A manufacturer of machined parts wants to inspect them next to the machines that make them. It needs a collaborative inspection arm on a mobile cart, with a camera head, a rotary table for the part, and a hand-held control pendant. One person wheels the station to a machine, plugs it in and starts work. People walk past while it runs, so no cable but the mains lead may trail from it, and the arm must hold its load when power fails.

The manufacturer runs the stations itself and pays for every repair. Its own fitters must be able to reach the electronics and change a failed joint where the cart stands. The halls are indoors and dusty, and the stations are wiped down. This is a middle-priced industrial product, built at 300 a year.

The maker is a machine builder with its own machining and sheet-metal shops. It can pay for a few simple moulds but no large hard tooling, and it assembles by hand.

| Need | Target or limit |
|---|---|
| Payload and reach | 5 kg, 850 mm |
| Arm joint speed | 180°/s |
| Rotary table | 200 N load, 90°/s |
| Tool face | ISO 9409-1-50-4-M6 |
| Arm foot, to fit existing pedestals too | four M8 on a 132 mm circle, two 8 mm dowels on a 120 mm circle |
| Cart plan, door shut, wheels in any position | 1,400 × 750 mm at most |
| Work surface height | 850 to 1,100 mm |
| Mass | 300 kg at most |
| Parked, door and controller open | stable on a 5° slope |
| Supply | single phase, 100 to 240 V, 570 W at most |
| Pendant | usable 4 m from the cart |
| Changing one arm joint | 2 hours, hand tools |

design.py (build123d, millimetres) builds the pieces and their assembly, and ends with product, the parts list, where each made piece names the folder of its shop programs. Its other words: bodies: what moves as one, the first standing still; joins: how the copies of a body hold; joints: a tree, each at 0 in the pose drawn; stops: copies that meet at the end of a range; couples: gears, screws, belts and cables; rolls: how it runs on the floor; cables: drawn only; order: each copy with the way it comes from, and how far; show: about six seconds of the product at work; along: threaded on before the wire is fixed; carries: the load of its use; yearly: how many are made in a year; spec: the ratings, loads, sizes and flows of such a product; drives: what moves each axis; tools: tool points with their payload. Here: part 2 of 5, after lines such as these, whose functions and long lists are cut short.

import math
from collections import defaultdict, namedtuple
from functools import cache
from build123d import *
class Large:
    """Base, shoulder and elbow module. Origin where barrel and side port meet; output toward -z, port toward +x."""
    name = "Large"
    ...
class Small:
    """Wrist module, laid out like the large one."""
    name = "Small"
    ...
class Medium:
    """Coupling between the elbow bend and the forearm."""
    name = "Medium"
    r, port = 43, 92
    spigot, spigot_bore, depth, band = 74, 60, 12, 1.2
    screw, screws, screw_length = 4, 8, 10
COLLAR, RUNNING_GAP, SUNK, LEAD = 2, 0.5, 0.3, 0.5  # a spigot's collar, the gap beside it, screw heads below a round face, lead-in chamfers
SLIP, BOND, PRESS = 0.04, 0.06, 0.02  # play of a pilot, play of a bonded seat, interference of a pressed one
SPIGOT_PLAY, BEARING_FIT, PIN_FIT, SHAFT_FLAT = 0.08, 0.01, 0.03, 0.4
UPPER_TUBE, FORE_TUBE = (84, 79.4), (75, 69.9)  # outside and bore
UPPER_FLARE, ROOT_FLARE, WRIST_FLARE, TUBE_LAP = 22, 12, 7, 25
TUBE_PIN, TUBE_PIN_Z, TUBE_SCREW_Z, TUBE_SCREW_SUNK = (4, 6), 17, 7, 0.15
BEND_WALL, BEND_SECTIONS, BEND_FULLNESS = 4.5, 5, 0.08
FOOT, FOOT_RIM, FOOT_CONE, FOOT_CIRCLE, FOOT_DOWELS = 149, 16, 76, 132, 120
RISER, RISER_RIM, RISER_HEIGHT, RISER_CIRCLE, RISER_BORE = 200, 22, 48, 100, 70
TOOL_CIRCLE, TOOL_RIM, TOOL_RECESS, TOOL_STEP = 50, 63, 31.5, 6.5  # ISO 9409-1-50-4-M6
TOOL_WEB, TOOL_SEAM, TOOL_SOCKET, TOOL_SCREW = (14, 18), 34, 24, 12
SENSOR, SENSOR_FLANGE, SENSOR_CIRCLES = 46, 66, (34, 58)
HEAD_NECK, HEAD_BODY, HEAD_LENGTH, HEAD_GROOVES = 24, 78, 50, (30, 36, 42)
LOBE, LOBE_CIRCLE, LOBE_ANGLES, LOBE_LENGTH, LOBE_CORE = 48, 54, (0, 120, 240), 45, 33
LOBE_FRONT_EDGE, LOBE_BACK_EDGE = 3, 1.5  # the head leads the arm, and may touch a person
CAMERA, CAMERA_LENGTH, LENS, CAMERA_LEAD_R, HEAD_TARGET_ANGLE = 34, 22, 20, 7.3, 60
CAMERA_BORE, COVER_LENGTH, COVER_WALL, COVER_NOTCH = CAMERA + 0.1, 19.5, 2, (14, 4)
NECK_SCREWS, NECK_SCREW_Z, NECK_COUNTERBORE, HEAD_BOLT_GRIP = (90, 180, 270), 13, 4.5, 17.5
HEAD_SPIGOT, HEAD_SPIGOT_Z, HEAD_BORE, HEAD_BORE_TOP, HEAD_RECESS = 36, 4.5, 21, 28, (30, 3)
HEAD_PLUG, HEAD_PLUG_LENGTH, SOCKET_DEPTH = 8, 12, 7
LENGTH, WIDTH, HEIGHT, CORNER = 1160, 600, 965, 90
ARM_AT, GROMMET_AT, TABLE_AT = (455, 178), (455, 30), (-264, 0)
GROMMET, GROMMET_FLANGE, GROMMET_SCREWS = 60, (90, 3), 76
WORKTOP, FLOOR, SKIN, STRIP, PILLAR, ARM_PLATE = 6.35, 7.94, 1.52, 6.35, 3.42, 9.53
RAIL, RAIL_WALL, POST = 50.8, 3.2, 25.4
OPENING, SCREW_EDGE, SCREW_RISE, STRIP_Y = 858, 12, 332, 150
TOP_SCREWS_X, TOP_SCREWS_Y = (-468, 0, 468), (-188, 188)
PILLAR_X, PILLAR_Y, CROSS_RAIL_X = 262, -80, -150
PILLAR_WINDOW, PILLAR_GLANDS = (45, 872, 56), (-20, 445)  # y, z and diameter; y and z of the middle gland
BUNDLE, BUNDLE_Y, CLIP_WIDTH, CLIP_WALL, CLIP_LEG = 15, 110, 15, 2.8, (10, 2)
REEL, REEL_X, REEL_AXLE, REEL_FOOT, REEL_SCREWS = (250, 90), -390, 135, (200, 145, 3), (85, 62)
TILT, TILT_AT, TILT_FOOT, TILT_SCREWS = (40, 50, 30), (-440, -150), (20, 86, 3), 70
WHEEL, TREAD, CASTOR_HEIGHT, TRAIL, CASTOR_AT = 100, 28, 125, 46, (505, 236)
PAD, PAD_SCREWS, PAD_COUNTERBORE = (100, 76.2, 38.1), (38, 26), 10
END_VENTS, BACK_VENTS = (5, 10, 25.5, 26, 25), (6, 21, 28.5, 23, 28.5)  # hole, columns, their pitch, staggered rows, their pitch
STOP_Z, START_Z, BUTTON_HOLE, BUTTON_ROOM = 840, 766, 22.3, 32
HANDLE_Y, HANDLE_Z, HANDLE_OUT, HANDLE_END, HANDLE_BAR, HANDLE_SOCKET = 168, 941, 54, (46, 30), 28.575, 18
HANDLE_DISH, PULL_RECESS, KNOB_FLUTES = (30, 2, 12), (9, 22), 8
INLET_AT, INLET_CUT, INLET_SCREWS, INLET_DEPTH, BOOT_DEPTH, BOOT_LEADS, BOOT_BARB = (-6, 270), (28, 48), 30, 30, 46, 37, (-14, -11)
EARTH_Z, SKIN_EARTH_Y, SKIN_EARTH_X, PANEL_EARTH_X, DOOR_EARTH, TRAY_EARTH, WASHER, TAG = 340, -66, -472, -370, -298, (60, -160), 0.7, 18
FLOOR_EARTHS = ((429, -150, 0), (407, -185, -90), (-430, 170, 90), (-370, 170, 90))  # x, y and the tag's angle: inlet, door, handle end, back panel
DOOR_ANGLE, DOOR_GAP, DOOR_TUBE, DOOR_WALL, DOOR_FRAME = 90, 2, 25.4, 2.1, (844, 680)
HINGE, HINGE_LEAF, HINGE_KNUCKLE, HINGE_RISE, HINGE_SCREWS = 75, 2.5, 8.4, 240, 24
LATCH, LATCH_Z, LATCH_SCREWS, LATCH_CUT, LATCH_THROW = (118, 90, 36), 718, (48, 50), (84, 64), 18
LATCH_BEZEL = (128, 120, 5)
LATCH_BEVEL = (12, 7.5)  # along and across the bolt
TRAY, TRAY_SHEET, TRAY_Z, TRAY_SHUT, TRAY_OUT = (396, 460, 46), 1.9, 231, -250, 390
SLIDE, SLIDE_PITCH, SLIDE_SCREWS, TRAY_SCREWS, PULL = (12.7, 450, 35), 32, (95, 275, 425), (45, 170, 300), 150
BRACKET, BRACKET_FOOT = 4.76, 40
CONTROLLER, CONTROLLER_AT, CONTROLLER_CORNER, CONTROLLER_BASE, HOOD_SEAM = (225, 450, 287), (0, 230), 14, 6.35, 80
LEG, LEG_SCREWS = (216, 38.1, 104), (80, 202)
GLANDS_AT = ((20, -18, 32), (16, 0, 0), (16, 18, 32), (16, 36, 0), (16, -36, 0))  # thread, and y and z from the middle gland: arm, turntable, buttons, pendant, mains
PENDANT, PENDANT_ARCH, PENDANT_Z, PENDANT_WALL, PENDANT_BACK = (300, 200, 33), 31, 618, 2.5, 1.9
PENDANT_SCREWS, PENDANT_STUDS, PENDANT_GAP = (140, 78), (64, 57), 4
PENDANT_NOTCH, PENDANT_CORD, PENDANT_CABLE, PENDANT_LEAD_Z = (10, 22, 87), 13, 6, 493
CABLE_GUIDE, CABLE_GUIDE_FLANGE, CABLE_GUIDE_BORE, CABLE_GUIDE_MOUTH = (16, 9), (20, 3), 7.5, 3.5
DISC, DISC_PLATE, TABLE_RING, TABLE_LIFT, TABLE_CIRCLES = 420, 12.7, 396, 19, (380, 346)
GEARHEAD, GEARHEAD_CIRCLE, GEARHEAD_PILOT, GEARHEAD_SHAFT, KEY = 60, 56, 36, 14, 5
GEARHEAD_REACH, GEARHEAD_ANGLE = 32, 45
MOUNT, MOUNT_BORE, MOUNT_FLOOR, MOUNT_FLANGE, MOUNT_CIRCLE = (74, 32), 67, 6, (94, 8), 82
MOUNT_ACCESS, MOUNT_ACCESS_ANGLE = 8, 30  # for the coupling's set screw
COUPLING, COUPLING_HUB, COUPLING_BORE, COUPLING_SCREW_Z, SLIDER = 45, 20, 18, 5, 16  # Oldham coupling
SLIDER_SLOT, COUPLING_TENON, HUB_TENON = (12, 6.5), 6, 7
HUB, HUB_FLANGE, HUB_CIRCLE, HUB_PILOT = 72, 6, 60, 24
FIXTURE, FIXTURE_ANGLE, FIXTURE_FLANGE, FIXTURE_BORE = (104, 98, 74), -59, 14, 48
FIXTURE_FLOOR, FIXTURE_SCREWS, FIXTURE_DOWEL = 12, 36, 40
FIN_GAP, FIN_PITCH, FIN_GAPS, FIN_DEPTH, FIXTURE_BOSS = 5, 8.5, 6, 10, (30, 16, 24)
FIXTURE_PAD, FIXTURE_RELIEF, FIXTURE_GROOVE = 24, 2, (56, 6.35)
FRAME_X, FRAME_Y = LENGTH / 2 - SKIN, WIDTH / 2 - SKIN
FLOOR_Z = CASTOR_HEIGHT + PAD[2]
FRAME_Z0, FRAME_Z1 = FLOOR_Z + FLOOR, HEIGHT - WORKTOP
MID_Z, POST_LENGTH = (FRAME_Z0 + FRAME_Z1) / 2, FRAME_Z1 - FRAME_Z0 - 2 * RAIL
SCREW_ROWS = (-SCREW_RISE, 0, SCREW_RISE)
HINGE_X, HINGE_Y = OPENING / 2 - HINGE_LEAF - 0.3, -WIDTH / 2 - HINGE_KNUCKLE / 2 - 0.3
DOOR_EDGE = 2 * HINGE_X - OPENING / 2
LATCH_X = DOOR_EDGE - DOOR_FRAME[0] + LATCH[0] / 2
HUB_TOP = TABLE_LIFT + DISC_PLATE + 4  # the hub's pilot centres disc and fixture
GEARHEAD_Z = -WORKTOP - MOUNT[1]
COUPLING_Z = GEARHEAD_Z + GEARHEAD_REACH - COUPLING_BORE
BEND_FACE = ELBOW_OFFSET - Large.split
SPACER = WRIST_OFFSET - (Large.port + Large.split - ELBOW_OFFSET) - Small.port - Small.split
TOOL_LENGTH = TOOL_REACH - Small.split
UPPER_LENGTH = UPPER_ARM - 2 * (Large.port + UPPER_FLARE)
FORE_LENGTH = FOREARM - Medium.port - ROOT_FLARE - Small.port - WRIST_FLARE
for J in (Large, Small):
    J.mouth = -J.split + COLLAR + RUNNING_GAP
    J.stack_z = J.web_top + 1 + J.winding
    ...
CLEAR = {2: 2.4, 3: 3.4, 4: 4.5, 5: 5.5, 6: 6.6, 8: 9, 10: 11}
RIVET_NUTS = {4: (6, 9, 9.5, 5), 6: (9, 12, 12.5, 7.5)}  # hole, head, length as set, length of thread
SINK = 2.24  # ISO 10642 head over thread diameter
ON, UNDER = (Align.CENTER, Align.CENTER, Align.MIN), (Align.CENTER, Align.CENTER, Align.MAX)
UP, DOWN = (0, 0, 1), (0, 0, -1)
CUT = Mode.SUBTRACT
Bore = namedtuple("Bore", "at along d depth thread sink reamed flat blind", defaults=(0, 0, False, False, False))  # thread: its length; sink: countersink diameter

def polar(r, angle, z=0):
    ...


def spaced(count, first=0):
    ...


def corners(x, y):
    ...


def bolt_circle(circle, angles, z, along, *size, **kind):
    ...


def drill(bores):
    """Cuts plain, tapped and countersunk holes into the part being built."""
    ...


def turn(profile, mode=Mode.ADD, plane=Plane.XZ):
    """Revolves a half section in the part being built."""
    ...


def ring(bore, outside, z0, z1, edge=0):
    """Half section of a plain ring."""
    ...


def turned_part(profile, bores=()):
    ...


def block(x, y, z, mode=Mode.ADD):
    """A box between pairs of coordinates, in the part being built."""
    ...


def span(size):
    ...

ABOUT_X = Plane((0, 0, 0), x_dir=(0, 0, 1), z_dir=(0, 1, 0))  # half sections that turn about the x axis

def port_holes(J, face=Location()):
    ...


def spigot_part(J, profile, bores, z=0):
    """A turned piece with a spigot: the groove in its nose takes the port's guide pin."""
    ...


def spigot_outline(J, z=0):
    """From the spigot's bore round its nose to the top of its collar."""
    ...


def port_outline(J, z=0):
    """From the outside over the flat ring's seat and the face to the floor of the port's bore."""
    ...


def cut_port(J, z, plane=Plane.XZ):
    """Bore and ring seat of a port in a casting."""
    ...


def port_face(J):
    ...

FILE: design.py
def make_cable_sleeve():
    """Grips the cable; its barb catches behind the foot's wall."""
    wall = (FOOT - Large.spigot) / 2 + 0.6
    return turned_part([(5.7, -wall - 3), (6.8, -wall - 3), (7.7, -wall), (7.15, -wall), (7.15, 0), (8.5, 0), (7.5, 12), (5.7, 12)])


def tube_seat(tube):
    return tube[1] + 0.6


def plug_radii(J, tube):
    plug = (tube_seat(tube) - 0.1) / 2
    return plug, min(plug - 4.5, J.spigot_bore / 2)


def tube_end_profile(J, tube, flare):
    """Spigot, flare, and the plug that is bonded into the tube."""
    (plug, bore), land = plug_radii(J, tube), COLLAR + flare / 5
    inside = [(bore, flare - 3), (J.spigot_bore / 2, COLLAR)] if bore < J.spigot_bore / 2 else []
    return [*spigot_outline(J), (J.r, COLLAR), (J.r, land), (tube[0] / 2 + 0.5, flare), (plug, flare), (plug, flare + TUBE_LAP, 1), (bore, flare + TUBE_LAP, LEAD), *inside]


def plug_holes(J, tube, flare, angle=0):
    """A cross pin clocks the plug in its tube, so that the axes are parallel; the screw beside it locks it and carries the earth across the glue."""
    plug, bore = plug_radii(J, tube)
    wall, inward = plug - bore + 0.2, polar(-1, angle)
    return [Bore(polar(plug, angle, flare + TUBE_PIN_Z), inward, TUBE_PIN[0] - PIN_FIT, wall, reamed=True), Bore(polar(plug, angle, flare + TUBE_SCREW_Z), inward, 3, wall, wall)]


def tube_holes(tube, length):
    """For the two cross pins, then for the two screws; all four lie under the round face."""
    r, wall = tube[0] / 2, (tube[0] - tube_seat(tube)) / 2 + 0.2
    return [*[Bore((r, 0, z), (-1, 0, 0), TUBE_PIN[0] + 0.02, wall, reamed=True) for z in (TUBE_PIN_Z, length - TUBE_PIN_Z)],
            *[Bore((r, 0, z), (-1, 0, 0), CLEAR[3], wall, sink=SINK * 3 + 2 * TUBE_SCREW_SUNK) for z in (TUBE_SCREW_Z, length - TUBE_SCREW_Z)]]


def upper_arm_end_holes():
    return plug_holes(Large, UPPER_TUBE, UPPER_FLARE)


def forearm_root_holes():
    return plug_holes(Medium, FORE_TUBE, ROOT_FLARE)


def forearm_end_holes():
    return plug_holes(Small, FORE_TUBE, WRIST_FLARE, 180)


def upper_arm_end_profile():
    return tube_end_profile(Large, UPPER_TUBE, UPPER_FLARE)


def forearm_root_profile():
    return tube_end_profile(Medium, FORE_TUBE, ROOT_FLARE)


def forearm_end_profile():
    return tube_end_profile(Small, FORE_TUBE, WRIST_FLARE)


def make_upper_arm_end():
    return spigot_part(Large, upper_arm_end_profile(), upper_arm_end_holes())


def make_forearm_root():
    return spigot_part(Medium, forearm_root_profile(), forearm_root_holes())


def make_forearm_end():
    return spigot_part(Small, forearm_end_profile(), forearm_end_holes())


def arm_tube_profile(tube, length):
    r, bore, seat, lap = tube[0] / 2, tube[1] / 2, tube_seat(tube) / 2, TUBE_LAP + 1
    return [(seat, 0, LEAD), (r, 0), (r, length), (seat, length, LEAD), (seat, length - lap), (bore, length - lap - 1), (bore, lap + 1), (seat, lap)]


def upper_arm_tube_profile():
    return arm_tube_profile(UPPER_TUBE, UPPER_LENGTH)


def forearm_tube_profile():
    return arm_tube_profile(FORE_TUBE, FORE_LENGTH)


def make_upper_arm_tube():
    return turned_part(upper_arm_tube_profile(), tube_holes(UPPER_TUBE, UPPER_LENGTH))


def make_forearm_tube():
    return turned_part(forearm_tube_profile(), tube_holes(FORE_TUBE, FORE_LENGTH))


@cache
def bend_body(wall=0, past=0):
    """The elbow's outside, or its room: round sections fan out between an inner and an outer quarter ellipse, with a straight neck at each port."""
    x, z = Medium.port - Medium.depth - 1, BEND_FACE - Large.depth - 1
    sections = []
    for k in range(BEND_SECTIONS):
        t = math.pi / 2 * k / (BEND_SECTIONS - 1)
        inner = Vector(x - (x - Large.r) * math.cos(t), 0, z - (z - Medium.r) * math.sin(t))
        full = 1 + BEND_FULLNESS * math.sin(2 * t) ** 2
        outer = Vector(x - (x + Large.r) * math.cos(t) * full, 0, z - (z + Medium.r) * math.sin(t) * full)
        across = (inner - outer).normalized()
        thick = wall and wall + (8 - wall) * math.cos(2 * t) ** 4  # the wall grows toward the ports
        plane = Plane((inner + outer) / 2, x_dir=across, z_dir=across.cross(Vector(0, -1, 0)))
        sections.append(Face(Wire.make_circle((inner - outer).length / 2 - thick, plane)))
    with BuildPart() as body:
        loft(sections)
        extrude(sections[0], Large.depth + 1 + past, dir=UP)
        extrude(sections[-1], Medium.depth + 1 + past, dir=(1, 0, 0))
    return body.part


def bend_holes():
    return [*port_holes(Large, Pos(0, 0, BEND_FACE)), *port_holes(Medium, port_face(Medium))]


def make_elbow_bend():
    with BuildPart() as bend:
        add(bend_body())
        add(bend_body(BEND_WALL, 1), mode=CUT)
        cut_port(Large, BEND_FACE)
        cut_port(Medium, Medium.port, ABOUT_X)
        drill(bend_holes())
    return bend.part


def wrist_spacer_profile():
    return [*spigot_outline(Small), (Small.r, COLLAR), *port_outline(Small, SPACER), (Small.spigot_bore / 2, SPACER - Small.depth - RUNNING_GAP)]


def wrist_spacer_holes():
    return port_holes(Small, Pos(0, 0, SPACER))


def make_wrist_spacer():
    return spigot_part(Small, wrist_spacer_profile(), wrist_spacer_holes())


def tool_housing_profile():
    room, floor = Small.spigot / 2 - 2, -Small.depth - RUNNING_GAP
    return [(Small.r - 4, -TOOL_SEAM), (Small.r, -TOOL_SEAM, LEAD), *port_outline(Small), (room, floor), (room, -TOOL_WEB[0]),
            (7, -TOOL_WEB[0], LEAD), (7, -TOOL_WEB[1], LEAD), (Small.r - 4, -TOOL_WEB[1])]


def tool_web_holes():
    web = TOOL_WEB[1] - TOOL_WEB[0]
    return bolt_circle(SENSOR_CIRCLES[0], spaced(4, 45), -TOOL_WEB[0], DOWN, CLEAR[4], web)


def tool_socket_hole():
    return Bore((Small.r, 0, -TOOL_SOCKET), (-1, 0, 0), 8, 4.6, reamed=True)


def tool_screw_hole():
    """The arm is leak tested through it."""
    wall = Small.r - Small.spigot / 2 + 2.2
    return Bore((Small.r, 0, -TOOL_SCREW), (-1, 0, 0), 3, wall, wall)


def tool_housing_holes():
    return [*tool_web_holes(), tool_socket_hole(), tool_screw_hole(), *port_holes(Small)]


def make_tool_housing():
    return turned_part(tool_housing_profile(), tool_housing_holes())


def make_tool_socket():
    return turned_part([(0, -4), (4.01, -4, 0.3), (4.01, 0), (6.5, 0), (6.5, 3, LEAD), (4, 3), (4, 10, LEAD), (2.8, 10), (2.8, 9), (0, 9)],
                       [Bore((0, 0, 9), DOWN, 0.8, 4), *bolt_circle(3.6, spaced(7), 9, DOWN, 0.8, 4)])


def sensor_threads():
    return bolt_circle(SENSOR_CIRCLES[0], spaced(4, 45), -TOOL_WEB[1], DOWN, 4, 8, 8)


def sensor_holes():
    return bolt_circle(SENSOR_CIRCLES[1], spaced(4, 22.5), -TOOL_SEAM - RUNNING_GAP + 3, DOWN, CLEAR[3], 3)


def make_force_sensor():
    """Its front pilot ends in the floor of the flange's recess, with the socket for the head's plug."""
    back, face, floor = -TOOL_WEB[1], -TOOL_SEAM - RUNNING_GAP, TOOL_STEP - TOOL_LENGTH
    pilot, socket = 7 - SLIP / 2, HEAD_PLUG / 2 + 0.05
    return turned_part([(0, floor + SOCKET_DEPTH), (socket, floor + SOCKET_DEPTH), (socket, floor, 1), (pilot, floor, LEAD), (pilot, face),
                        (SENSOR_FLANGE / 2, face), (SENSOR_FLANGE / 2, face + 3), (SENSOR / 2, face + 3),
                        (SENSOR / 2, back, LEAD), (pilot, back), (pilot, back + 2, LEAD), (0, back + 2)], [*sensor_threads(), *sensor_holes()])


def tool_flange_profile():
    back, face = -TOOL_SEAM - RUNNING_GAP, -TOOL_LENGTH
    return [(TOOL_RECESS / 2, face, LEAD), (TOOL_RIM / 2, face, LEAD), (TOOL_RIM / 2, face + TOOL_STEP), (Small.r, face + TOOL_STEP, 2),
            (Small.r, back, LEAD), (7, back, LEAD), (7, face + TOOL_STEP), (TOOL_RECESS / 2, face + TOOL_STEP)]


def tool_face_holes():
    """ISO 9409-1-50-4-M6."""
    return [*bolt_circle(TOOL_CIRCLE, spaced(4, 45), -TOOL_LENGTH, UP, 6, 12, 8.8), Bore((TOOL_CIRCLE / 2, 0, -TOOL_LENGTH), UP, 6, 6, reamed=True, blind=True)]


def tool_flange_threads():
    return bolt_circle(SENSOR_CIRCLES[1], spaced(4, 22.5), -TOOL_SEAM - RUNNING_GAP, DOWN, 3, 7.6, 6)


def make_tool_flange():
    return turned_part(tool_flange_profile(), [*tool_face_holes(), *tool_flange_threads()])


def head_neck_profile():
    """Stays on the tool flange; the head goes into it as a wired unit."""
    pilot, floor = (TOOL_RECESS - SLIP) / 2, HEAD_SPIGOT_Z - RUNNING_GAP
    return [(12, -4), (pilot, -4, LEAD), (pilot, 0), (TOOL_RIM / 2, 0, LEAD), (TOOL_RIM / 2, HEAD_NECK), (HEAD_SPIGOT / 2, HEAD_NECK, LEAD), (HEAD_SPIGOT / 2, floor), (12, floor)]


def head_mount_profile():
    spigot = (HEAD_SPIGOT - SLIP) / 2
    return [(HEAD_BORE / 2, HEAD_SPIGOT_Z), (spigot, HEAD_SPIGOT_Z, 1), (spigot, HEAD_NECK), (HEAD_BODY / 2, HEAD_NECK, 2),
            (HEAD_BODY / 2, HEAD_LENGTH, 1), (0, HEAD_LENGTH), (0, HEAD_BORE_TOP), (HEAD_BORE / 2, HEAD_BORE_TOP)]


def head_bolts():
    return bolt_circle(TOOL_CIRCLE, spaced(4, 45), HEAD_BOLT_GRIP, DOWN, CLEAR[6], HEAD_BOLT_GRIP)


def neck_screws(r, *size, **kind):
    return [Bore(polar(r, a, NECK_SCREW_Z), polar(-1, a), *size, **kind) for a in NECK_SCREWS]


def neck_dowel(along, d):
    return Bore((TOOL_CIRCLE / 2, 0, HEAD_NECK), along, d, 5, reamed=True, blind=True)


def neck_front_holes():
    return [*bolt_circle(TOOL_CIRCLE, spaced(4, 45), HEAD_NECK, DOWN, 11, HEAD_NECK - HEAD_BOLT_GRIP, flat=True), *head_bolts(), neck_dowel(DOWN, 4)]


def neck_side_holes():
    seat = TOOL_RIM / 2 - NECK_COUNTERBORE
    return [*neck_screws(TOOL_RIM / 2, 10, NECK_COUNTERBORE, flat=True), *neck_screws(seat, CLEAR[5], seat - HEAD_SPIGOT / 2 + 0.5)]


def head_dowels(z, along, d):
    return [Bore(polar(30, a + 60, z), along, d, 5, reamed=True, blind=True) for a in LOBE_ANGLES[1:]]


def head_front_holes():
    floor = HEAD_LENGTH - HEAD_RECESS[1]
    return [Bore((0, 0, HEAD_LENGTH), DOWN, *HEAD_RECESS, flat=True), *bolt_circle(2 * CAMERA_LEAD_R, LOBE_ANGLES, floor, DOWN, 6, floor - HEAD_BORE_TOP),
            Bore((0, 0, floor), DOWN, 5, 13, 10), *head_dowels(HEAD_LENGTH, DOWN, 4)]


def head_side_threads():
    wall = (HEAD_SPIGOT - HEAD_BORE) / 2 + 0.4
    return neck_screws(HEAD_SPIGOT / 2, 5, wall, wall)


def head_rear_hole():
    return Bore((TOOL_CIRCLE / 2, 0, 0), UP, 6.03, 7, reamed=True, blind=True)


def make_head_neck():
    return turned_part(head_neck_profile(), [*neck_front_holes(), *neck_side_holes(), head_rear_hole()])


def make_head_plug():
    """Meets the sensor's socket as the head goes into its neck; the three camera leads plug into its back"""
    r, tip, top = (HEAD_BORE - BOND) / 2, -TOOL_STEP - SOCKET_DEPTH + 0.2, HEAD_SPIGOT_Z + HEAD_PLUG_LENGTH
    return turned_part([(0, tip), (HEAD_PLUG / 2, tip, 1), (HEAD_PLUG / 2, HEAD_SPIGOT_Z - 1), (r + 1, HEAD_SPIGOT_Z - 1), (r + 1, HEAD_SPIGOT_Z), (r, HEAD_SPIGOT_Z), (r, top, LEAD), (0, top)])


def make_head_mount():
    with BuildPart() as mount:
        turn(head_mount_profile())
        for z in HEAD_GROOVES:
            turn(ring(HEAD_BODY - 6, HEAD_BODY + 2, z, z + 2), CUT)
        drill([*head_front_holes(), *head_side_threads(), neck_dowel(UP, 4.03)])
    return mount.part


def lobes(core, valley):
    with BuildSketch() as outline:
        with Locations(*[polar(LOBE_CIRCLE / 2, a) for a in LOBE_ANGLES]):
            Circle(LOBE / 2)
        Circle(core / 2)
        offset(amount=valley)
        offset(amount=-valley)
    return outline.sketch


def head_target_hole():
    return Bore(polar(HEAD_BODY / 2, HEAD_TARGET_ANGLE, LOBE_CORE / 2), polar(-1, HEAD_TARGET_ANGLE), 8, 9, flat=True)


def camera_threads():
    wall = (LOBE - CAMERA) / 2 + 0.2
    return [Bore(polar((LOBE_CIRCLE + LOBE) / 2, a, LOBE_LENGTH - CAMERA_LENGTH + 3), polar(-1, a), 4, wall, wall) for a in LOBE_ANGLES]


def lens_front_holes():
    return [Bore((0, 0, LOBE_LENGTH), DOWN, 10, 6, flat=True), Bore((0, 0, LOBE_LENGTH - 6), DOWN, CLEAR[5], LOBE_LENGTH - 6),
            *bolt_circle(LOBE_CIRCLE, LOBE_ANGLES, LOBE_LENGTH, DOWN, LENS + 0.5, 3)]


def make_lens_block():
    with BuildPart() as head:
        extrude(lobes(HEAD_BODY, 6), LOBE_CORE)
        extrude(lobes(LOBE, 3.5), LOBE_LENGTH)
        fillet(head.edges().group_by(Axis.Z)[-1], LOBE_FRONT_EDGE)
        fillet(head.edges().group_by(Axis.Z)[0], LOBE_BACK_EDGE)
        with Locations(*[polar(LOBE_CIRCLE / 2, a) for a in LOBE_ANGLES]):
            Cylinder(CAMERA_BORE / 2, LOBE_LENGTH - 3, align=ON, mode=CUT)
        drill([*lens_front_holes(), *head_dowels(0, UP, 4.03), head_target_hole(), *camera_threads()])
    return head.part


def make_camera():
    with BuildPart() as camera:
        turn([(0, -CAMERA_LENGTH), (CAMERA / 2, -CAMERA_LENGTH, LEAD), (CAMERA / 2, 0, LEAD), (LENS / 2, 0), (LENS / 2, 2.8), (0, 2.8)])
        fillet(camera.edges().sort_by(Axis.Z)[-1], 2)
    return camera.part


def camera_cover_profile():
    r, inside = (CAMERA_BORE + 4 * PRESS) / 2, CAMERA / 2 - COVER_WALL
    return [(0, 0), (r, 0), (r, COVER_LENGTH, LEAD), (inside, COVER_LENGTH), (inside, COVER_WALL), (0, COVER_WALL)]


def cover_notch():
    return Bore((-CAMERA / 2, 0, 0), UP, *COVER_NOTCH, flat=True)


def make_camera_cover():
    """Closes a camera's bore where it overhangs the head mount; the lead leaves by the notch, under the mount"""
    return turned_part(camera_cover_profile(), [cover_notch()])


def make_head_target():
    return turned_part([(0, -8), (3.95, -8, LEAD), (3.95, 0), (10, 0), (10, 4, 1), (7, 4), (7, 3), (0, 3)])


# ================================================================ cart frame, welded
def box_tube(length, width, height, wall, mitres=(0, 0), bores=()):
    """Along x. The length is that of the centre line; a mitre makes the -y side the longer."""
    with BuildPart() as tube:
        with BuildSketch(Plane.YZ):
            RectangleRounded(width, height, 1.5 * wall)
            RectangleRounded(width - 2 * wall, height - 2 * wall, 0.5 * wall, mode=CUT)
        extrude(amount=length / 2 + width, both=True)
        for side, angle in zip((-1, 1), mitres):
            split(bisect_by=Plane((side * length / 2, 0, 0), z_dir=(side, math.tan(math.radians(angle)), 0)), keep=Keep.BOTTOM)
        drill(bores)
    return tube.part


def wall_thread(at, along, d, wall):
    return Bore(at, along, d, wall, wall)


def nut_seat(at, along, d=6, wall=RAIL_WALL):
    """For a rivet nut, in a wall that is too thin to tap."""
    return Bore(at, along, RIVET_NUTS[d][0], wall, sink=RIVET_NUTS[d][1])


MITRE = 22.5
MITRE_LOSS = RAIL * math.tan(math.radians(MITRE))
LONG_RAIL, END_RAIL = 2 * (FRAME_X - CORNER) - MITRE_LOSS, 2 * (FRAME_Y - CORNER) - MITRE_LOSS
RAIL_SECTION, POST_SECTION, DOOR_SECTION = (RAIL, RAIL, RAIL_WALL), (POST, RAIL, RAIL_WALL), (DOOR_TUBE, DOOR_TUBE, DOOR_WALL)
HINGE_HOLES = [rise + step for rise in span(2 * HINGE_RISE) for step in span(2 * HINGE_SCREWS)]
STILE = DOOR_FRAME[1] - DOOR_TUBE
UPPER_STILE = MID_Z + STILE / 2 - LATCH_Z - LATCH_SCREWS[1] - 7
LOWER_STILE = LATCH_Z - LATCH_SCREWS[1] - 7 - MID_Z + STILE / 2
DOOR_POST_SEATS = [nut_seat((x, -POST / 2, RAIL / 2 - SCREW_EDGE), (0, 1, 0)) for x in SCREW_ROWS]
DOOR_EARTH_SEAT = nut_seat((DOOR_EARTH, -DOOR_TUBE / 2, 0), (0, 1, 0), 6, DOOR_WALL)
TUBES = {  # length, section, mitres, holes
    "bottom_rail": (LONG_RAIL, *RAIL_SECTION, (MITRE, MITRE), []),
    "bottom_end_rail": (END_RAIL, *RAIL_SECTION, (MITRE, MITRE), []),
    "corner_rail": (CORNER * math.sqrt(2) - MITRE_LOSS, *RAIL_SECTION, (MITRE, MITRE), [Bore((0, RAIL / 2, 0), (0, -1, 0), 5, RAIL_WALL)]),
    "top_rail": (LONG_RAIL, *RAIL_SECTION, (MITRE, MITRE), [nut_seat((x, 0, RAIL / 2), DOWN) for x in TOP_SCREWS_X]),
    "top_end_rail": (END_RAIL, *RAIL_SECTION, (MITRE, MITRE), [*[nut_seat((x, 0, RAIL / 2), DOWN) for x in TOP_SCREWS_Y],
                     *[Bore((x, s * RAIL / 2, HANDLE_Z - FRAME_Z1 + RAIL / 2), (0, -s, 0), d, RAIL_WALL) for x in span(2 * HANDLE_Y) for s, d in ((-1, CLEAR[8]), (1, 15))]]),
    "cross_rail": (2 * (FRAME_Y - RAIL), *RAIL_SECTION, (0, 0), [Bore((0, 0, -RAIL / 2), UP, 5, RAIL_WALL), nut_seat((BUNDLE_Y + BUNDLE / 2 + CLIP_LEG[0], 0, -RAIL / 2), UP)]),
    "back_post": (POST_LENGTH, *POST_SECTION, (0, 0), [nut_seat((x, -POST / 2, z), (0, 1, 0)) for x in SCREW_ROWS for z in span(2 * SCREW_EDGE)]),
    "latch_post": (POST_LENGTH, *POST_SECTION, (0, 0), DOOR_POST_SEATS),
    "hinge_post": (POST_LENGTH, *POST_SECTION, (0, 0), [*DOOR_POST_SEATS, *[nut_seat((x, 0, RAIL / 2), DOWN, 4) for x in HINGE_HOLES]]),
    "door_rail": (DOOR_FRAME[0] - DOOR_TUBE, *DOOR_SECTION, (45, 45), []),
    "hinge_stile": (STILE, *DOOR_SECTION, (45, 45), [*[nut_seat((x, -DOOR_TUBE / 2, 0), (0, 1, 0), 4, DOOR_WALL) for x in HINGE_HOLES], DOOR_EARTH_SEAT]),
    "upper_stile": (UPPER_STILE, *DOOR_SECTION, (45, 0), []),
    "lower_stile": (LOWER_STILE, *DOOR_SECTION, (0, 45), []),
}


def make_bottom_rail():
    return box_tube(*TUBES["bottom_rail"])


def make_bottom_end_rail():
    return box_tube(*TUBES["bottom_end_rail"])


def make_corner_rail():
    return box_tube(*TUBES["corner_rail"])


def make_top_rail():
    return box_tube(*TUBES["top_rail"])


def make_top_end_rail():
    return box_tube(*TUBES["top_end_rail"])


def make_cross_rail():
    return box_tube(*TUBES["cross_rail"])


def make_back_post():
    return box_tube(*TUBES["back_post"])


def make_latch_post():
    return box_tube(*TUBES["latch_post"])


def make_hinge_post():
    return box_tube(*TUBES["hinge_post"])


def make_door_rail():
    return box_tube(*TUBES["door_rail"])


def make_hinge_stile():
    return box_tube(*TUBES["hinge_stile"])


def make_upper_stile():
    return box_tube(*TUBES["upper_stile"])


def make_lower_stile():
    return box_tube(*TUBES["lower_stile"])


def pad_threads():
    return [wall_thread((x + u, y + v, 0), UP, 6, FLOOR) for x, y in corners(*CASTOR_AT) for u, v in corners(*PAD_SCREWS)]


def floor_threads():
    """For the earth screws, the reel of the pendant's cable, and the tilt sensor."""
    reel = [(REEL_X + x, y) for x, y in corners(*REEL_SCREWS)]
    tilt = [(TILT_AT[0], TILT_AT[1] + y) for y in span(TILT_SCREWS)]
    return [wall_thread((*at[:2], FLOOR), DOWN, 6, FLOOR) for at in (*FLOOR_EARTHS, *reel, *tilt)]


def make_floor_plate():
    with BuildPart() as floor:
        with BuildSketch():
            RectangleRounded(2 * FRAME_X - 1, 2 * FRAME_Y - 1, CORNER - SKIN)
        extrude(amount=FLOOR)
        drill([*pad_threads(), *floor_threads()])
    return floor.part


def strip_threads():
    return [wall_thread((x, y, STRIP), DOWN, 6, STRIP) for x in span(2 * SCREW_EDGE) for y in SCREW_ROWS]


def make_end_strip():
    with BuildPart() as strip:
        with BuildSketch():
            Rectangle(RAIL, POST_LENGTH)
            with Locations((0, STOP_Z - MID_Z), (0, START_Z - MID_Z)):
                Circle(BUTTON_ROOM / 2, mode=CUT)
        extrude(amount=STRIP)
        drill(strip_threads())
    return strip.part


def inner_corner(inset=0):
    """The inside of the frame's corner under the arm."""
    x, y = FRAME_X - RAIL - inset, FRAME_Y - RAIL - inset
    bevel = CORNER - (RAIL + inset) * (2 - math.sqrt(2))
    return [(x, PILLAR_Y), (x, y - bevel), (x - bevel, y), (PILLAR_X, y)]


def pillar_hole(y, z, d):
    return Bore((FRAME_X - RAIL - PILLAR, y, z - FRAME_Z0), (1, 0, 0), d, PILLAR)


def pillar_glands():
    return [pillar_hole(PILLAR_GLANDS[0] + y, PILLAR_GLANDS[1] + z, d + 0.3) for d, y, z in GLANDS_AT]


def make_pillar():
    """Carries the arm plate down to the floor. Its glands hold the fixed ends of the tray's cables; the mains inlet and the rising cables lie behind it."""
    with BuildPart() as pillar:
        with BuildSketch() as section:
            Polygon(*inner_corner(), *inner_corner(PILLAR)[::-1], align=None)
            for inset, radius in ((0, 2.5 * PILLAR), (PILLAR, 1.5 * PILLAR)):
                fillet([section.vertices().sort_by_distance(p)[0] for p in inner_corner(inset)[1:3]], radius)
        extrude(amount=FRAME_Z1 - ARM_PLATE - FRAME_Z0)
        drill([pillar_hole(*PILLAR_WINDOW), *pillar_glands()])
    return pillar.part


def arm_openings():
    """Holes for the riser's bolts and the cable grommet, in the sketch being built."""
    with Locations(ARM_AT):
        with PolarLocations(RISER_CIRCLE / 2, 4):
            Circle(CLEAR[10] / 2, mode=CUT)
    with Locations(GROMMET_AT):
        Circle(GROMMET / 2, mode=CUT)


def make_arm_plate():
    with BuildPart() as plate:
        with BuildSketch():
            Polygon(*inner_corner(), (PILLAR_X, PILLAR_Y), align=None)
            arm_openings()
            with Locations(GROMMET_AT):
                Circle(42, mode=CUT)
        extrude(amount=ARM_PLATE)
    return plate.part


SLIDE_Z = TRAY_Z + TRAY[2] / 2
SLIDE_Y = TRAY_SHUT + (TRAY[1] - SLIDE[1]) / 2


def bracket_threads():
    """For either side."""
    return [wall_thread((0, s * (y - SLIDE[1] / 2), SLIDE_Z - FRAME_Z0), (1, 0, 0), 4, BRACKET) for y in SLIDE_SCREWS for s in (1, -1)]


def make_slide_bracket():
    height = SLIDE_Z + SLIDE[2] / 2 - FRAME_Z0
    with BuildPart() as bracket:
        with BuildSketch(Plane.XZ) as section:
            Polygon((0, 0), (BRACKET_FOOT, 0), (BRACKET_FOOT, BRACKET), (BRACKET, BRACKET), (BRACKET, height), (0, height), align=None)
            fillet(section.vertices().sort_by_distance((BRACKET, BRACKET))[0], 1.5 * BRACKET)
            fillet(section.vertices().sort_by_distance((0, 0))[0], 2.5 * BRACKET)
        extrude(amount=SLIDE[1] / 2, both=True)
        drill(bracket_threads())
    return bracket.part


# ================================================================ cart skins, worktop, door, tray
def under_riser(at):
    """The riser's bolts hold this corner of the worktop, and no screw head lies under its seat."""
    return at[2] > FRAME_Z1 - 1 and math.dist(at[:2], ARM_AT) < RISER / 2 + 7


def worktop_screws():
    edge = [*[(x, y) for x in TOP_SCREWS_X for y in span(2 * FRAME_Y - RAIL)], *[(x, y) for y in TOP_SCREWS_Y for x in span(2 * FRAME_X - RAIL)]]
    return [Bore((x, y, WORKTOP), DOWN, CLEAR[6], WORKTOP, sink=SINK * 6) for x, y in edge if not under_riser((x, y, HEIGHT))]


def mount_screws():
    return [Bore(tuple(Vector(TABLE_AT) + polar(MOUNT_CIRCLE / 2, a, WORKTOP)), DOWN, CLEAR[5], WORKTOP, sink=SINK * 5) for a in spaced(4, 45)]


def table_ring_holes():
    return [Bore(tuple(Vector(TABLE_AT) + polar(TABLE_CIRCLES[0] / 2, a, WORKTOP)), DOWN, CLEAR[5], WORKTOP) for a in spaced(4)]


def grommet_threads():
    return [Bore((GROMMET_AT[0] + x, GROMMET_AT[1], WORKTOP), DOWN, 4, WORKTOP, WORKTOP) for x in span(GROMMET_SCREWS)]


def make_worktop():
    with BuildPart() as top:
        with BuildSketch():
            RectangleRounded(LENGTH, WIDTH, CORNER)
            arm_openings()
            with Locations(TABLE_AT):
                Circle(COUPLING / 2 + 2.5, mode=CUT)
        extrude(amount=WORKTOP)
        drill([*worktop_screws(), *mount_screws(), *table_ring_holes(), *grommet_threads()])
    return top.part


def vents(pattern):
    """Staggered holes about the origin."""
    _, columns, across, rows, rise = pattern
    return [((c - (columns - 1) / 2) * across, (r - (rows - 1) / 2) * rise) for c in range(columns) for r in range(rows) if (c + r) % 2 == 0]


def end_hole(y, z, d):
    return Bore((LENGTH / 2, y, z), (-1, 0, 0), d, SKIN)


def strip_screws():
    return [end_hole(y + step, MID_Z + rise, CLEAR[6] + 0.4) for y in span(2 * STRIP_Y) for step in span(2 * SCREW_EDGE) for rise in SCREW_ROWS]


def post_screws():
    return [Bore((OPENING / 2 + SCREW_EDGE, s * WIDTH / 2, MID_Z + rise), (0, -s, 0), CLEAR[6] + 0.4, SKIN) for s in (1, -1) for rise in SCREW_ROWS]

def end_skin(fittings, blanks=()):
    """Wraps the +x end and both its corners; vents keep clear of the fittings' holes and of the blank places."""
    with BuildPart() as skin:
        with BuildSketch(Plane.XY.offset(FLOOR_Z)):
            RectangleRounded(LENGTH, WIDTH, CORNER)
            RectangleRounded(2 * FRAME_X, 2 * FRAME_Y, CORNER - SKIN, mode=CUT)
            split(bisect_by=Plane.YZ.offset(OPENING / 2 + 0.5))
        extrude(amount=FRAME_Z1 - FLOOR_Z - 0.5)
        holes = [end_hole(y, MID_Z - 20 + z, END_VENTS[0]) for y, z in vents(END_VENTS)]
        drill([*strip_screws(), *post_screws(), *fittings, *[h for h in holes if all(math.dist(h.at, f.at) > f.d / 2 + 9 for f in (*fittings, *blanks))]])
    return skin.part


def make_handle_end_skin():
    return end_skin([*[end_hole(y, HANDLE_Z, CLEAR[8]) for y in span(2 * HANDLE_Y)], *[end_hole(STRIP_Y, z, BUTTON_HOLE) for z in (STOP_Z, START_Z)],
                     *[end_hole(y, PENDANT_Z + PENDANT_STUDS[1], CLEAR[4]) for y in span(2 * PENDANT_STUDS[0])], end_hole(0, PENDANT_LEAD_Z, CABLE_GUIDE[0] + 0.3),
                     Bore((-SKIN_EARTH_X, -WIDTH / 2, EARTH_Z), (0, 1, 0), CLEAR[6], SKIN)])


def inlet_screws():
    return [end_hole(INLET_AT[0], INLET_AT[1] + z, CLEAR[3]) for z in span(2 * INLET_SCREWS)]


def make_arm_end_skin():
    with BuildPart() as skin:
        add(end_skin([*inlet_screws(), end_hole(SKIN_EARTH_Y, EARTH_Z, CLEAR[6])], [end_hole(*INLET_AT, 2 * INLET_SCREWS)]))
        with Locations((LENGTH / 2, *INLET_AT)):
            Box(4 * SKIN, *INLET_CUT, mode=CUT)
    return skin.part


def back_panel_screws():
    return [Bore((x, y, SKIN), DOWN, CLEAR[6] + 0.4, SKIN) for x in span(OPENING - 2 * SCREW_EDGE) for y in SCREW_ROWS]


def make_back_panel():
    with BuildPart() as panel:
        block(span(OPENING - 1), (FLOOR_Z - MID_Z, FRAME_Z1 - 0.5 - MID_Z), (0, SKIN))
        drill([*back_panel_screws(), Bore((-PANEL_EARTH_X, EARTH_Z - MID_Z, SKIN), DOWN, CLEAR[6], SKIN), *[Bore((x, y, SKIN), DOWN, BACK_VENTS[0], SKIN) for x, y in vents(BACK_VENTS)]])
    return panel.part


def latch_screws():
    return [Bore((LATCH_X + x, LATCH_Z + y, SKIN), DOWN, CLEAR[4], SKIN) for x, y in corners(*LATCH_SCREWS)]


def make_door_skin():
    with BuildPart() as door:
        block((DOOR_GAP - OPENING / 2, DOOR_EDGE), (FLOOR_Z + DOOR_GAP, FRAME_Z1 - DOOR_GAP), (0, SKIN))
        fillet(door.edges().filter_by(Axis.Z), 2)
        with Locations((LATCH_X, LATCH_Z)):
            Box(*LATCH_CUT, 4 * SKIN, mode=CUT)
        drill(latch_screws())
    return door.part


def hinge_holes(side):
    y = POST / 2 - FRAME_Y - HINGE_Y
    return [Bore((side * 0.3, y, z), (side, 0, 0), CLEAR[4], HINGE_LEAF, sink=SINK * 4) for z in span(2 * HINGE_SCREWS)]


def hinge_leaf(side):
    """Drawn shut, about the pin. The frame's leaf (side 1) has the outer knuckles and the pin."""
    r, third = HINGE_KNUCKLE / 2, HINGE / 3
    with BuildPart() as leaf:
        block((side * 0.3, side * (0.3 + HINGE_LEAF)), (0, 29), span(HINGE))
        Cylinder(r, HINGE)
        with Locations(*([(0, 0, 0)] if side > 0 else [(0, 0, third), (0, 0, -third)])):
            Cylinder(r + 0.3, third + 0.05, mode=CUT)
        Cylinder(2 if side > 0 else 2.04, HINGE, mode=Mode.ADD if side > 0 else CUT)
        drill(hinge_holes(side))
    return leaf.part


def make_frame_leaf():
    return hinge_leaf(1)


def make_door_leaf():
    return hinge_leaf(-1)


def latch_threads():
    return [Bore((x, y, 0), DOWN, 4, 11, 11) for x, y in corners(*LATCH_SCREWS)]


def make_latch():
    """Seats on the door's inner face; the paddle's pan looks through the skin."""
    width, height, depth = LATCH
    with BuildPart() as case:
        Box(width, height, depth, align=UNDER)
        fillet(case.edges().filter_by(Axis.Z), 4)
        with Locations(*corners(*LATCH_SCREWS)):
            Cylinder(6, 20, align=UNDER)
        Box(LATCH_CUT[0] - 1, LATCH_CUT[1] - 1, 3, align=ON)
        block((-34, -12), span(50), (-16, 3), CUT)  # finger room beside the paddle
        with Locations((width / 2 - 16, 0, -depth)):
            Cylinder(11, 14, align=UNDER)  # lock barrel
        block((-width / 2, 0), span(16.2), (-depth + 1.9, -POST - 0.4), CUT)
        block((-32 - LATCH_THROW, 4), span(24.2), (-depth, -POST - 0.4), CUT)
        drill(latch_threads())
    return case.part


def bezel_screws():
    return [Bore((x, y, LATCH_BEZEL[2]), DOWN, CLEAR[4], LATCH_BEZEL[2], sink=SINK * 4) for x, y in corners(*LATCH_SCREWS)]


def make_latch_bezel():
    """Frames the paddle on the door's outside."""
    with BuildPart() as bezel:
        with BuildSketch():
            RectangleRounded(*LATCH_BEZEL[:2], 4)
            Rectangle(*LATCH_CUT, mode=CUT)
        extrude(amount=LATCH_BEZEL[2])
        chamfer(bezel.edges().group_by(Axis.Z)[-1], 1)
        drill(bezel_screws())
    return bezel.part


def make_latch_bolt():
    """Drawn back; thrown, it stands behind the door post. As the door shuts, the post pushes it in by its bevel."""
    nose, leading = -LATCH[0] / 2, -LATCH[2] + 2
    with BuildPart() as bolt:
        block((nose, 0), span(16), (leading, -POST - 0.5))
        with BuildSketch(Plane.XZ):
            Polygon((nose, leading), (nose + LATCH_BEVEL[0], leading), (nose, leading + LATCH_BEVEL[1]), align=None)
        extrude(amount=8, both=True, mode=CUT)
        block((-32, 4), span(24), (-LATCH[2] - 6, -POST - 0.5))
    return bolt.part


def tray_seats():
    front = (TRAY[1] - SLIDE[1]) / 2
    return [nut_seat((s * TRAY[0] / 2, front + y, TRAY[2] / 2), (-s, 0, 0), 4, TRAY_SHEET) for s in (1, -1) for y in TRAY_SCREWS]


def pull_screws():
    return [Bore((x, TRAY_SHEET, TRAY[2] / 2 + 9), (0, -1, 0), CLEAR[5], TRAY_SHEET) for x in span(PULL)]


def leg_screws():
    return [Bore((CONTROLLER_AT[0] + x, CONTROLLER_AT[1] + y, 0), UP, CLEAR[6], TRAY_SHEET) for x, y in corners(*LEG_SCREWS)]


def make_tray():
    """A pan with four flanges and relieved corners; its front lies on y = 0."""
    width, length, height = TRAY
    t, relief = TRAY_SHEET, 2 * TRAY_SHEET + 0.5
    with BuildPart() as tray:
        for plane, across, along in ((Plane.XZ, width, length), (Plane.YZ, length, width)):
            with BuildSketch(Plane((0, length / 2, height), x_dir=plane.x_dir, z_dir=plane.z_dir)):
                RectangleRounded(across, 2 * height, 2 * t)
                RectangleRounded(across - 2 * t, 2 * (height - t), t, mode=CUT)
                split(bisect_by=Plane.XZ)
            extrude(amount=along / 2 - relief, both=True)
        drill([*tray_seats(), *pull_screws(), *leg_screws(), Bore(tuple(Vector(CONTROLLER_AT) + TRAY_EARTH), UP, CLEAR[6], t)])
    return tray.part


def pull_threads():
    return [Bore((x, 0, 0), (0, -1, 0), 5, 12, 12) for x in span(PULL)]


def make_tray_pull():
    with BuildPart() as pull:
        with BuildSketch():
            RectangleRounded(PULL + 16, 80, 22)
            RectangleRounded(PULL - 16, 54, 9, mode=CUT)
        extrude(amount=9, both=True)
        fillet(pull.edges().filter_by(Plane.XY), 4)
        split(bisect_by=Plane.XZ)
        drill([*pull_threads(), *[Bore((x, -40, 0), (0, 1, 0), *PULL_RECESS) for x in span(PULL)]])
    return pull.part


def slide_holes(along, x, d):
    return [Bore((x, y, 0), (1, 0, 0), d, 1.2) for y in along]


def make_slide_outer():
    """The three rails are drawn shut, fronts on y = 0; the ball cages are part of the middle rail"""
    length, height = SLIDE[1:]
    with BuildPart() as rail:
        block((0, 10.5), (0, length), span(height))
        block((1.2, 9.5), (0, length - 2), span(height - 2.4), CUT)
        block((9, 11), (0, length), span(height - 5), CUT)
        block((1, 3.2), (0, 4), (6, 10))  # out stop
        drill(slide_holes(SLIDE_SCREWS, 0, CLEAR[4]))
    return rail.part


def make_slide_middle():
    length, half = SLIDE[1] - 2, TRAY_OUT / 2
    with BuildPart() as rail:
        block((1.3, 9.4), (0, length), span(SLIDE[2] - 2.6))
        block((1, 3.6), (0, length), span(24), CUT)
        block((4.8, 10), (0, length - 2), span(24), CUT)
        block((1.6, 3.8), (half + 4, half + 8), (6, 10))  # out stops
        block((4.6, 8), (0, 4), (6, 9))
        drill(slide_holes((SLIDE_SCREWS[0] + half, TRAY_SCREWS[2] - half), 3.6, 10))  # for the driver
    return rail.part


def make_slide_inner():
    length, half = SLIDE[1] - 4, TRAY_OUT / 2
    with BuildPart() as rail:
        block((4.9, SLIDE[0]), (0, length), span(23.8))
        block((4, SLIDE[0] - 1.2), (0, length), span(21.4), CUT)
        block((5.5, SLIDE[0] - 1), (half + 4, half + 8), (6, 9))  # out stop
        drill(slide_holes([y + step for y in TRAY_SCREWS for step in (0, SLIDE_PITCH)], SLIDE[0] - 1.2, CLEAR[4]))
    return rail.part


# ================================================================ castors and handle
def pad_screws():
    return [Bore((x, y, PAD_COUNTERBORE), UP, CLEAR[6], PAD[2] - PAD_COUNTERBORE) for x, y in corners(*PAD_SCREWS)]


def pad_holes():
    return [Bore((0, 0, 0), UP, 12, 30, 24), *[Bore((x, y, 0), UP, 11, PAD_COUNTERBORE, flat=True) for x, y in corners(*PAD_SCREWS)], *pad_screws()]


def make_castor_pad():
    with BuildPart() as pad:
        Box(*PAD, align=ON)
        drill(pad_holes())
    return pad.part


def make_castor_stem():
    return turned_part([(0, -16), (14, -16), (14, -13), (8, -13), (8, -7), (29, -7, 2), (29, -3, 1), (18, 0), (6, 0), (6, 20, 1), (0, 20)])


def make_castor_fork():
    """The wheel trails toward +x, and the brake pedal leads."""
    axle, gap = WHEEL / 2 - CASTOR_HEIGHT, TREAD / 2 + 4
    with BuildPart() as fork:
        with BuildSketch(Plane.XZ):
            Polygon((-30, -7.1), (-28, -28), (TRAIL - 9, axle - 8), (TRAIL + 12, axle + 1), (TRAIL - 10, -7.1), align=None)
            with Locations((TRAIL, axle)):
                Circle(12.5)
        extrude(amount=gap + 3, both=True)
        with BuildSketch():
            with Locations((TRAIL - 6, 0)):
                SlotCenterToCenter(2 * TRAIL, 2 * gap + 5.8)
        extrude(amount=-CASTOR_HEIGHT, mode=Mode.INTERSECT)
        with BuildSketch(Plane.XY.offset(-19)):
            with Locations((TRAIL - 6, 0)):
                SlotCenterToCenter(2 * TRAIL, 2 * gap)
        extrude(amount=-CASTOR_HEIGHT, mode=CUT)
        turn(ring(0, 60, -18, -7.1, 2))
        with BuildSketch(Plane.XZ):
            Polygon((-26, -14), (-46, -34), (-66, -36), (-66, -40), (-44, -39), (-26, -24), align=None)  # the pedal is drawn as part of the fork
        extrude(amount=13, both=True)
        with Locations(Pos(TRAIL, 0, axle) * Rot(90, 0, 0)):
            Cylinder(6, 2 * gap + 4)
            Cylinder(4, 2 * gap + 20)
        with BuildSketch(*[Plane.XZ.offset(y) for y in (gap + 2, -gap - 8)]):  # the axle's nuts
            with Locations((TRAIL, axle)):
                RegularPolygon(6.5, 6, major_radius=False)
        extrude(amount=6)
        turn([(0, -16.1), (14.05, -16.1), (14.05, -12.95), (8.05, -12.95), (8.05, 0), (0, 0)], CUT)
    return fork.part


def make_castor_wheel():
    r, half, hub = WHEEL / 2 - 13, TREAD / 2 - 1, TREAD / 2 + 3.9
    side = [(6.05, hub), (11, hub), (13, half), (r - 10, half - 1), (r - 9, half - 4), (r - 6, half - 4), (r - 4, half), (r, half)]  # a thread guard inside a ring groove
    return turned_part([*[(x, -z) for x, z in side], *side[::-1]])


def make_castor_tyre():
    with BuildPart() as tyre:
        Cylinder(WHEEL / 2, TREAD)
        fillet(tyre.edges().filter_by(GeomType.CIRCLE), 8)
        Hole(WHEEL / 2 - 13)
    return tyre.part


def handle_thread():
    return Bore((0, 0, 0), (1, 0, 0), 8, 27, 23)


def handle_recess():
    """The shallow dish in the outer face, with its centre hole."""
    dish, depth, hole = HANDLE_DISH
    return [Bore((HANDLE_OUT, 0, -HANDLE_END[1] / 2), UP, dish, depth), Bore((HANDLE_OUT, 0, depth - HANDLE_END[1] / 2), UP, hole, 2 * depth, flat=True)]


def make_handle_end():
    """Seats on x = 0; the bar's socket opens toward +z."""
    height, thick = HANDLE_END
    with BuildPart() as end:
        with BuildSketch():
            SlotCenterToCenter(2 * HANDLE_OUT, height)
        extrude(amount=thick / 2, both=True)
        fillet(end.edges().filter_by(Plane.XY), 6)
        split(bisect_by=Plane.YZ)
        drill([handle_thread(), Bore((HANDLE_OUT, 0, thick / 2), DOWN, HANDLE_BAR + 0.2, HANDLE_SOCKET), *handle_recess()])
    return end.part


HANDLE_LENGTH = 2 * (HANDLE_Y - HANDLE_END[1] / 2 + HANDLE_SOCKET) - 0.6


def make_handle_bar():
    return turned_part(ring(HANDLE_BAR - 4, HANDLE_BAR, *span(HANDLE_LENGTH)))


# ================================================================ turntable
def disc_threads():
    return [*bolt_circle(TABLE_CIRCLES[1], spaced(4, 45), 0, UP, 5, 9.7, 7.2), *bolt_circle(HUB_CIRCLE, spaced(4, 45), 0, UP, 5, 9.7, 7.2)]


def fixture_threads():
    return bolt_circle(FIXTURE_SCREWS, spaced(2), DISC_PLATE, DOWN, 5, DISC_PLATE, DISC_PLATE)


def disc_dowel():
    return Bore((0, FIXTURE_DOWEL, DISC_PLATE), DOWN, 6, 6, reamed=True, blind=True)


def fixture_dowel_hole():
    return Bore((0, FIXTURE_DOWEL, 0), UP, 6.03, 6, reamed=True, blind=True)


def disc_pilot():
    return Bore((0, 0, 0), UP, HUB_PILOT, DISC_PLATE, reamed=True)


def make_turntable_disc():
    return turned_part(ring(0, DISC, 0, DISC_PLATE), [*disc_threads(), *fixture_threads(), disc_pilot(), disc_dowel()])


def table_ring_threads():
    return bolt_circle(TABLE_CIRCLES[0], spaced(4), 0, UP, 5, 12, 12)


def table_ring_screws():
    return bolt_circle(TABLE_CIRCLES[1], spaced(4, 45), TABLE_LIFT - 10, UP, CLEAR[5], 10)


def ball_track(r):
    return [(r, 10), (r + 2.5, 12.5), (r, 15)]


def make_table_outer_ring():
    r = sum(TABLE_CIRCLES) / 4 + 0.05
    return turned_part([(r, 0), (TABLE_RING / 2, 0), (TABLE_RING / 2, TABLE_LIFT - 2, 1), (r, TABLE_LIFT - 2), *ball_track(r)[::-1]], table_ring_threads())


def make_table_inner_ring():
    r = sum(TABLE_CIRCLES) / 4
    return turned_part([(r - 17, TABLE_LIFT - 10), (r, TABLE_LIFT - 10), *ball_track(r), (r, TABLE_LIFT), (r - 17, TABLE_LIFT)], table_ring_screws())


def table_hub_profile():
    pilot, under = (HUB_PILOT - SLIP) / 2, TABLE_LIFT - HUB_FLANGE
    return [(0, under - HUB_TENON), (COUPLING / 2, under - HUB_TENON, LEAD), (COUPLING / 2, under), (HUB / 2, under, LEAD), (HUB / 2, TABLE_LIFT, LEAD), (pilot, TABLE_LIFT),
            (pilot, HUB_TOP, LEAD), (0, HUB_TOP)]


def hub_screws():
    return bolt_circle(HUB_CIRCLE, spaced(4, 45), TABLE_LIFT - HUB_FLANGE, UP, CLEAR[5], HUB_FLANGE)


KEYWAY = GEARHEAD_SHAFT / 2 + 2.3  # DIN 6885
TENON = SLIDER_SLOT[0] - 2 * SLIP


def cut_tenon(z0, z1):
    """Leaves a tenon along x on the part being built."""
    for side in (1, -1):
        block(span(COUPLING), (side * TENON / 2, side * COUPLING), (z0, z1), CUT)


def make_table_hub():
    """The driven half of the Oldham coupling: it takes only torque, and the slewing ring alone centres the disc"""
    with BuildPart() as hub:
        turn(table_hub_profile())
        cut_tenon(0, TABLE_LIFT - HUB_FLANGE)
        drill(hub_screws())
    return hub.part


def coupling_thread():
    wall = (COUPLING - GEARHEAD_SHAFT) / 2 + 0.5
    return Bore((0, COUPLING / 2, COUPLING_SCREW_Z), (0, -1, 0), 5, wall, wall)


def make_coupling_hub():
    """The gearhead's shaft goes in to the floor of its bore."""
    bore, top = (GEARHEAD_SHAFT + 0.03) / 2, COUPLING_HUB + COUPLING_TENON
    with BuildPart() as hub:
        turn([(bore, 0, LEAD), (COUPLING / 2, 0, LEAD), (COUPLING / 2, top, LEAD), (0, top), (0, COUPLING_BORE), (bore, COUPLING_BORE)])
        block((0, KEYWAY), span(KEY), (0, COUPLING_BORE), CUT)
        cut_tenon(COUPLING_HUB, top)
        drill([coupling_thread()])
    return hub.part


def make_coupling_slider():
    """Its two slots cross, so that it slides either way by what the two axes are apart."""
    width, depth = SLIDER_SLOT
    with BuildPart() as slider:
        turn(ring(0, COUPLING, 0, SLIDER))
        block(span(2 * COUPLING), span(width), (0, depth), CUT)
        block(span(width), span(2 * COUPLING), (SLIDER - depth, SLIDER), CUT)
        levels = slider.edges().filter_by(GeomType.LINE).group_by(Axis.Z)
        chamfer(levels[0] + levels[-1], LEAD)
    return slider.part


def motor_mount_profile():
    (outside, height), (flange, thick), pilot = MOUNT, MOUNT_FLANGE, (GEARHEAD_PILOT + SLIP) / 2
    return [(pilot, 0, LEAD), (outside / 2, 0, LEAD), (outside / 2, height - thick), (flange / 2, height - thick, LEAD), (flange / 2, height, LEAD),
            (MOUNT_BORE / 2, height, LEAD), (MOUNT_BORE / 2, MOUNT_FLOOR), (pilot, MOUNT_FLOOR, LEAD)]


def gearhead_screws():
    return bolt_circle(GEARHEAD_CIRCLE, spaced(4, 45 + GEARHEAD_ANGLE), MOUNT_FLOOR, DOWN, CLEAR[5], MOUNT_FLOOR)


def motor_mount_holes():
    access = Bore(polar(MOUNT[0] / 2, MOUNT_ACCESS_ANGLE, COUPLING_Z + COUPLING_SCREW_Z - GEARHEAD_Z), polar(-1, MOUNT_ACCESS_ANGLE), MOUNT_ACCESS, (MOUNT[0] - MOUNT_BORE) / 2 + 0.5)
    return [*gearhead_screws(), *bolt_circle(MOUNT_CIRCLE, spaced(4, 45), MOUNT[1], DOWN, 5, MOUNT_FLANGE[1], MOUNT_FLANGE[1]), access]


def make_motor_mount():
    """Hangs the gearhead under the worktop, with room for the coupling"""
    return turned_part(motor_mount_profile(), motor_mount_holes())


def gearhead_threads():
    return bolt_circle(GEARHEAD_CIRCLE, spaced(4, 45), 0, DOWN, 5, 12, 12)


def make_table_motor():
    with BuildPart() as motor:
        Box(GEARHEAD, GEARHEAD, 170, align=UNDER)
        chamfer(motor.edges().filter_by(Axis.Z), 6)
        turn(ring(GEARHEAD - 2, 2 * GEARHEAD, -66, -16), CUT)
        Cylinder(GEARHEAD_PILOT / 2, 3, align=ON)
        turn([(0, -20.1), (10.05, -20.1), (10.05, -9.9), (GEARHEAD_SHAFT / 2 + 0.05, -9.9), (GEARHEAD_SHAFT / 2 + 0.05, 3), (0, 3)], CUT)
        drill(gearhead_threads())
    return motor.part


def make_table_motor_shaft():
    with BuildPart() as shaft:
        turn([(0, -20), (10, -20), (10, -10), (GEARHEAD_SHAFT / 2, -10), (GEARHEAD_SHAFT / 2, GEARHEAD_REACH, LEAD), (0, GEARHEAD_REACH)])
        block((0, KEYWAY - 0.3), span(KEY - 0.03), (9, 29))
    return shaft.part


def fixture_screws():
    """In the floor of the bore: the fixture is changed from above."""
    return bolt_circle(FIXTURE_SCREWS, spaced(2), FIXTURE_FLOOR, DOWN, CLEAR[5], FIXTURE_FLOOR)


def fixture_top_holes():
    return [Bore((x, y, FIXTURE[2]), DOWN, 8, 9, blind=True) for x, y in corners((FIXTURE[0] - FIXTURE_PAD) / 2, (FIXTURE[1] - FIXTURE_PAD) / 2)]


def fixture_side_holes():
    return [Bore((x, -FIXTURE[1] / 2, FIXTURE_FLANGE / 2), (0, 1, 0), 8, 12, blind=True) for x in span(72)]


def make_fixture():
    """Two grooved flanges with a finned barrel between them, and a raised pad at each corner of the top."""
    width, depth, height = FIXTURE
    with BuildPart() as fixture:
        with BuildSketch():
            RectangleRounded(width, depth, 8)
            Circle((HUB_PILOT + SLIP) / 2, mode=CUT)
        extrude(amount=height)
        turn(ring(0, FIXTURE_BORE, FIXTURE_FLOOR, height), CUT)
        with BuildSketch(*[Plane.XY.offset(FIXTURE_FLANGE + k * FIN_PITCH) for k in range(FIN_GAPS)]):
            Rectangle(width, depth)
            RectangleRounded(width - 2 * FIN_DEPTH, depth - 2 * FIN_DEPTH, 8, mode=CUT)
        extrude(amount=FIN_GAP, mode=CUT)
        with BuildSketch(Plane.XY.offset(height)):
            Rectangle(width, depth - 2 * FIXTURE_PAD)
            Rectangle(width - 2 * FIXTURE_PAD, depth)
        extrude(amount=-FIXTURE_RELIEF, mode=CUT)
        with BuildSketch(Plane.XZ.offset(depth / 2)):
            with Locations((0, FIXTURE_FLANGE / 2), (0, height - FIXTURE_FLANGE / 2)):
                SlotOverall(*FIXTURE_GROOVE)
        extrude(amount=-FIXTURE_RELIEF, mode=CUT)
        drill([*fixture_screws(), *fixture_top_holes(), *fixture_side_holes(), fixture_dowel_hole(), Bore((width / 2, 0, FIXTURE_BOSS[2]), (-1, 0, 0), FIXTURE_BOSS[0], FIN_DEPTH + 8)])
    return fixture.part


def fixture_boss_profile():
    return ring(16, FIXTURE_BOSS[0] - BOND, -FIN_DEPTH - 8, FIXTURE_BOSS[1], 1)


def make_fixture_boss():
    return turned_part(fixture_boss_profile())


def grommet_screws():
    return bolt_circle(GROMMET_SCREWS, spaced(2), GROMMET_FLANGE[1], DOWN, CLEAR[4], GROMMET_FLANGE[1], sink=SINK * 4)


def make_desk_grommet():
    r, (flange, thick) = GROMMET / 2 - 0.2, GROMMET_FLANGE
    return turned_part([(r - 2, -14), (r, -14, LEAD), (r, 0), (flange / 2, 0), (flange / 2, thick, 1.5), (9, thick), (9, 1), (r - 2, 1)], grommet_screws())
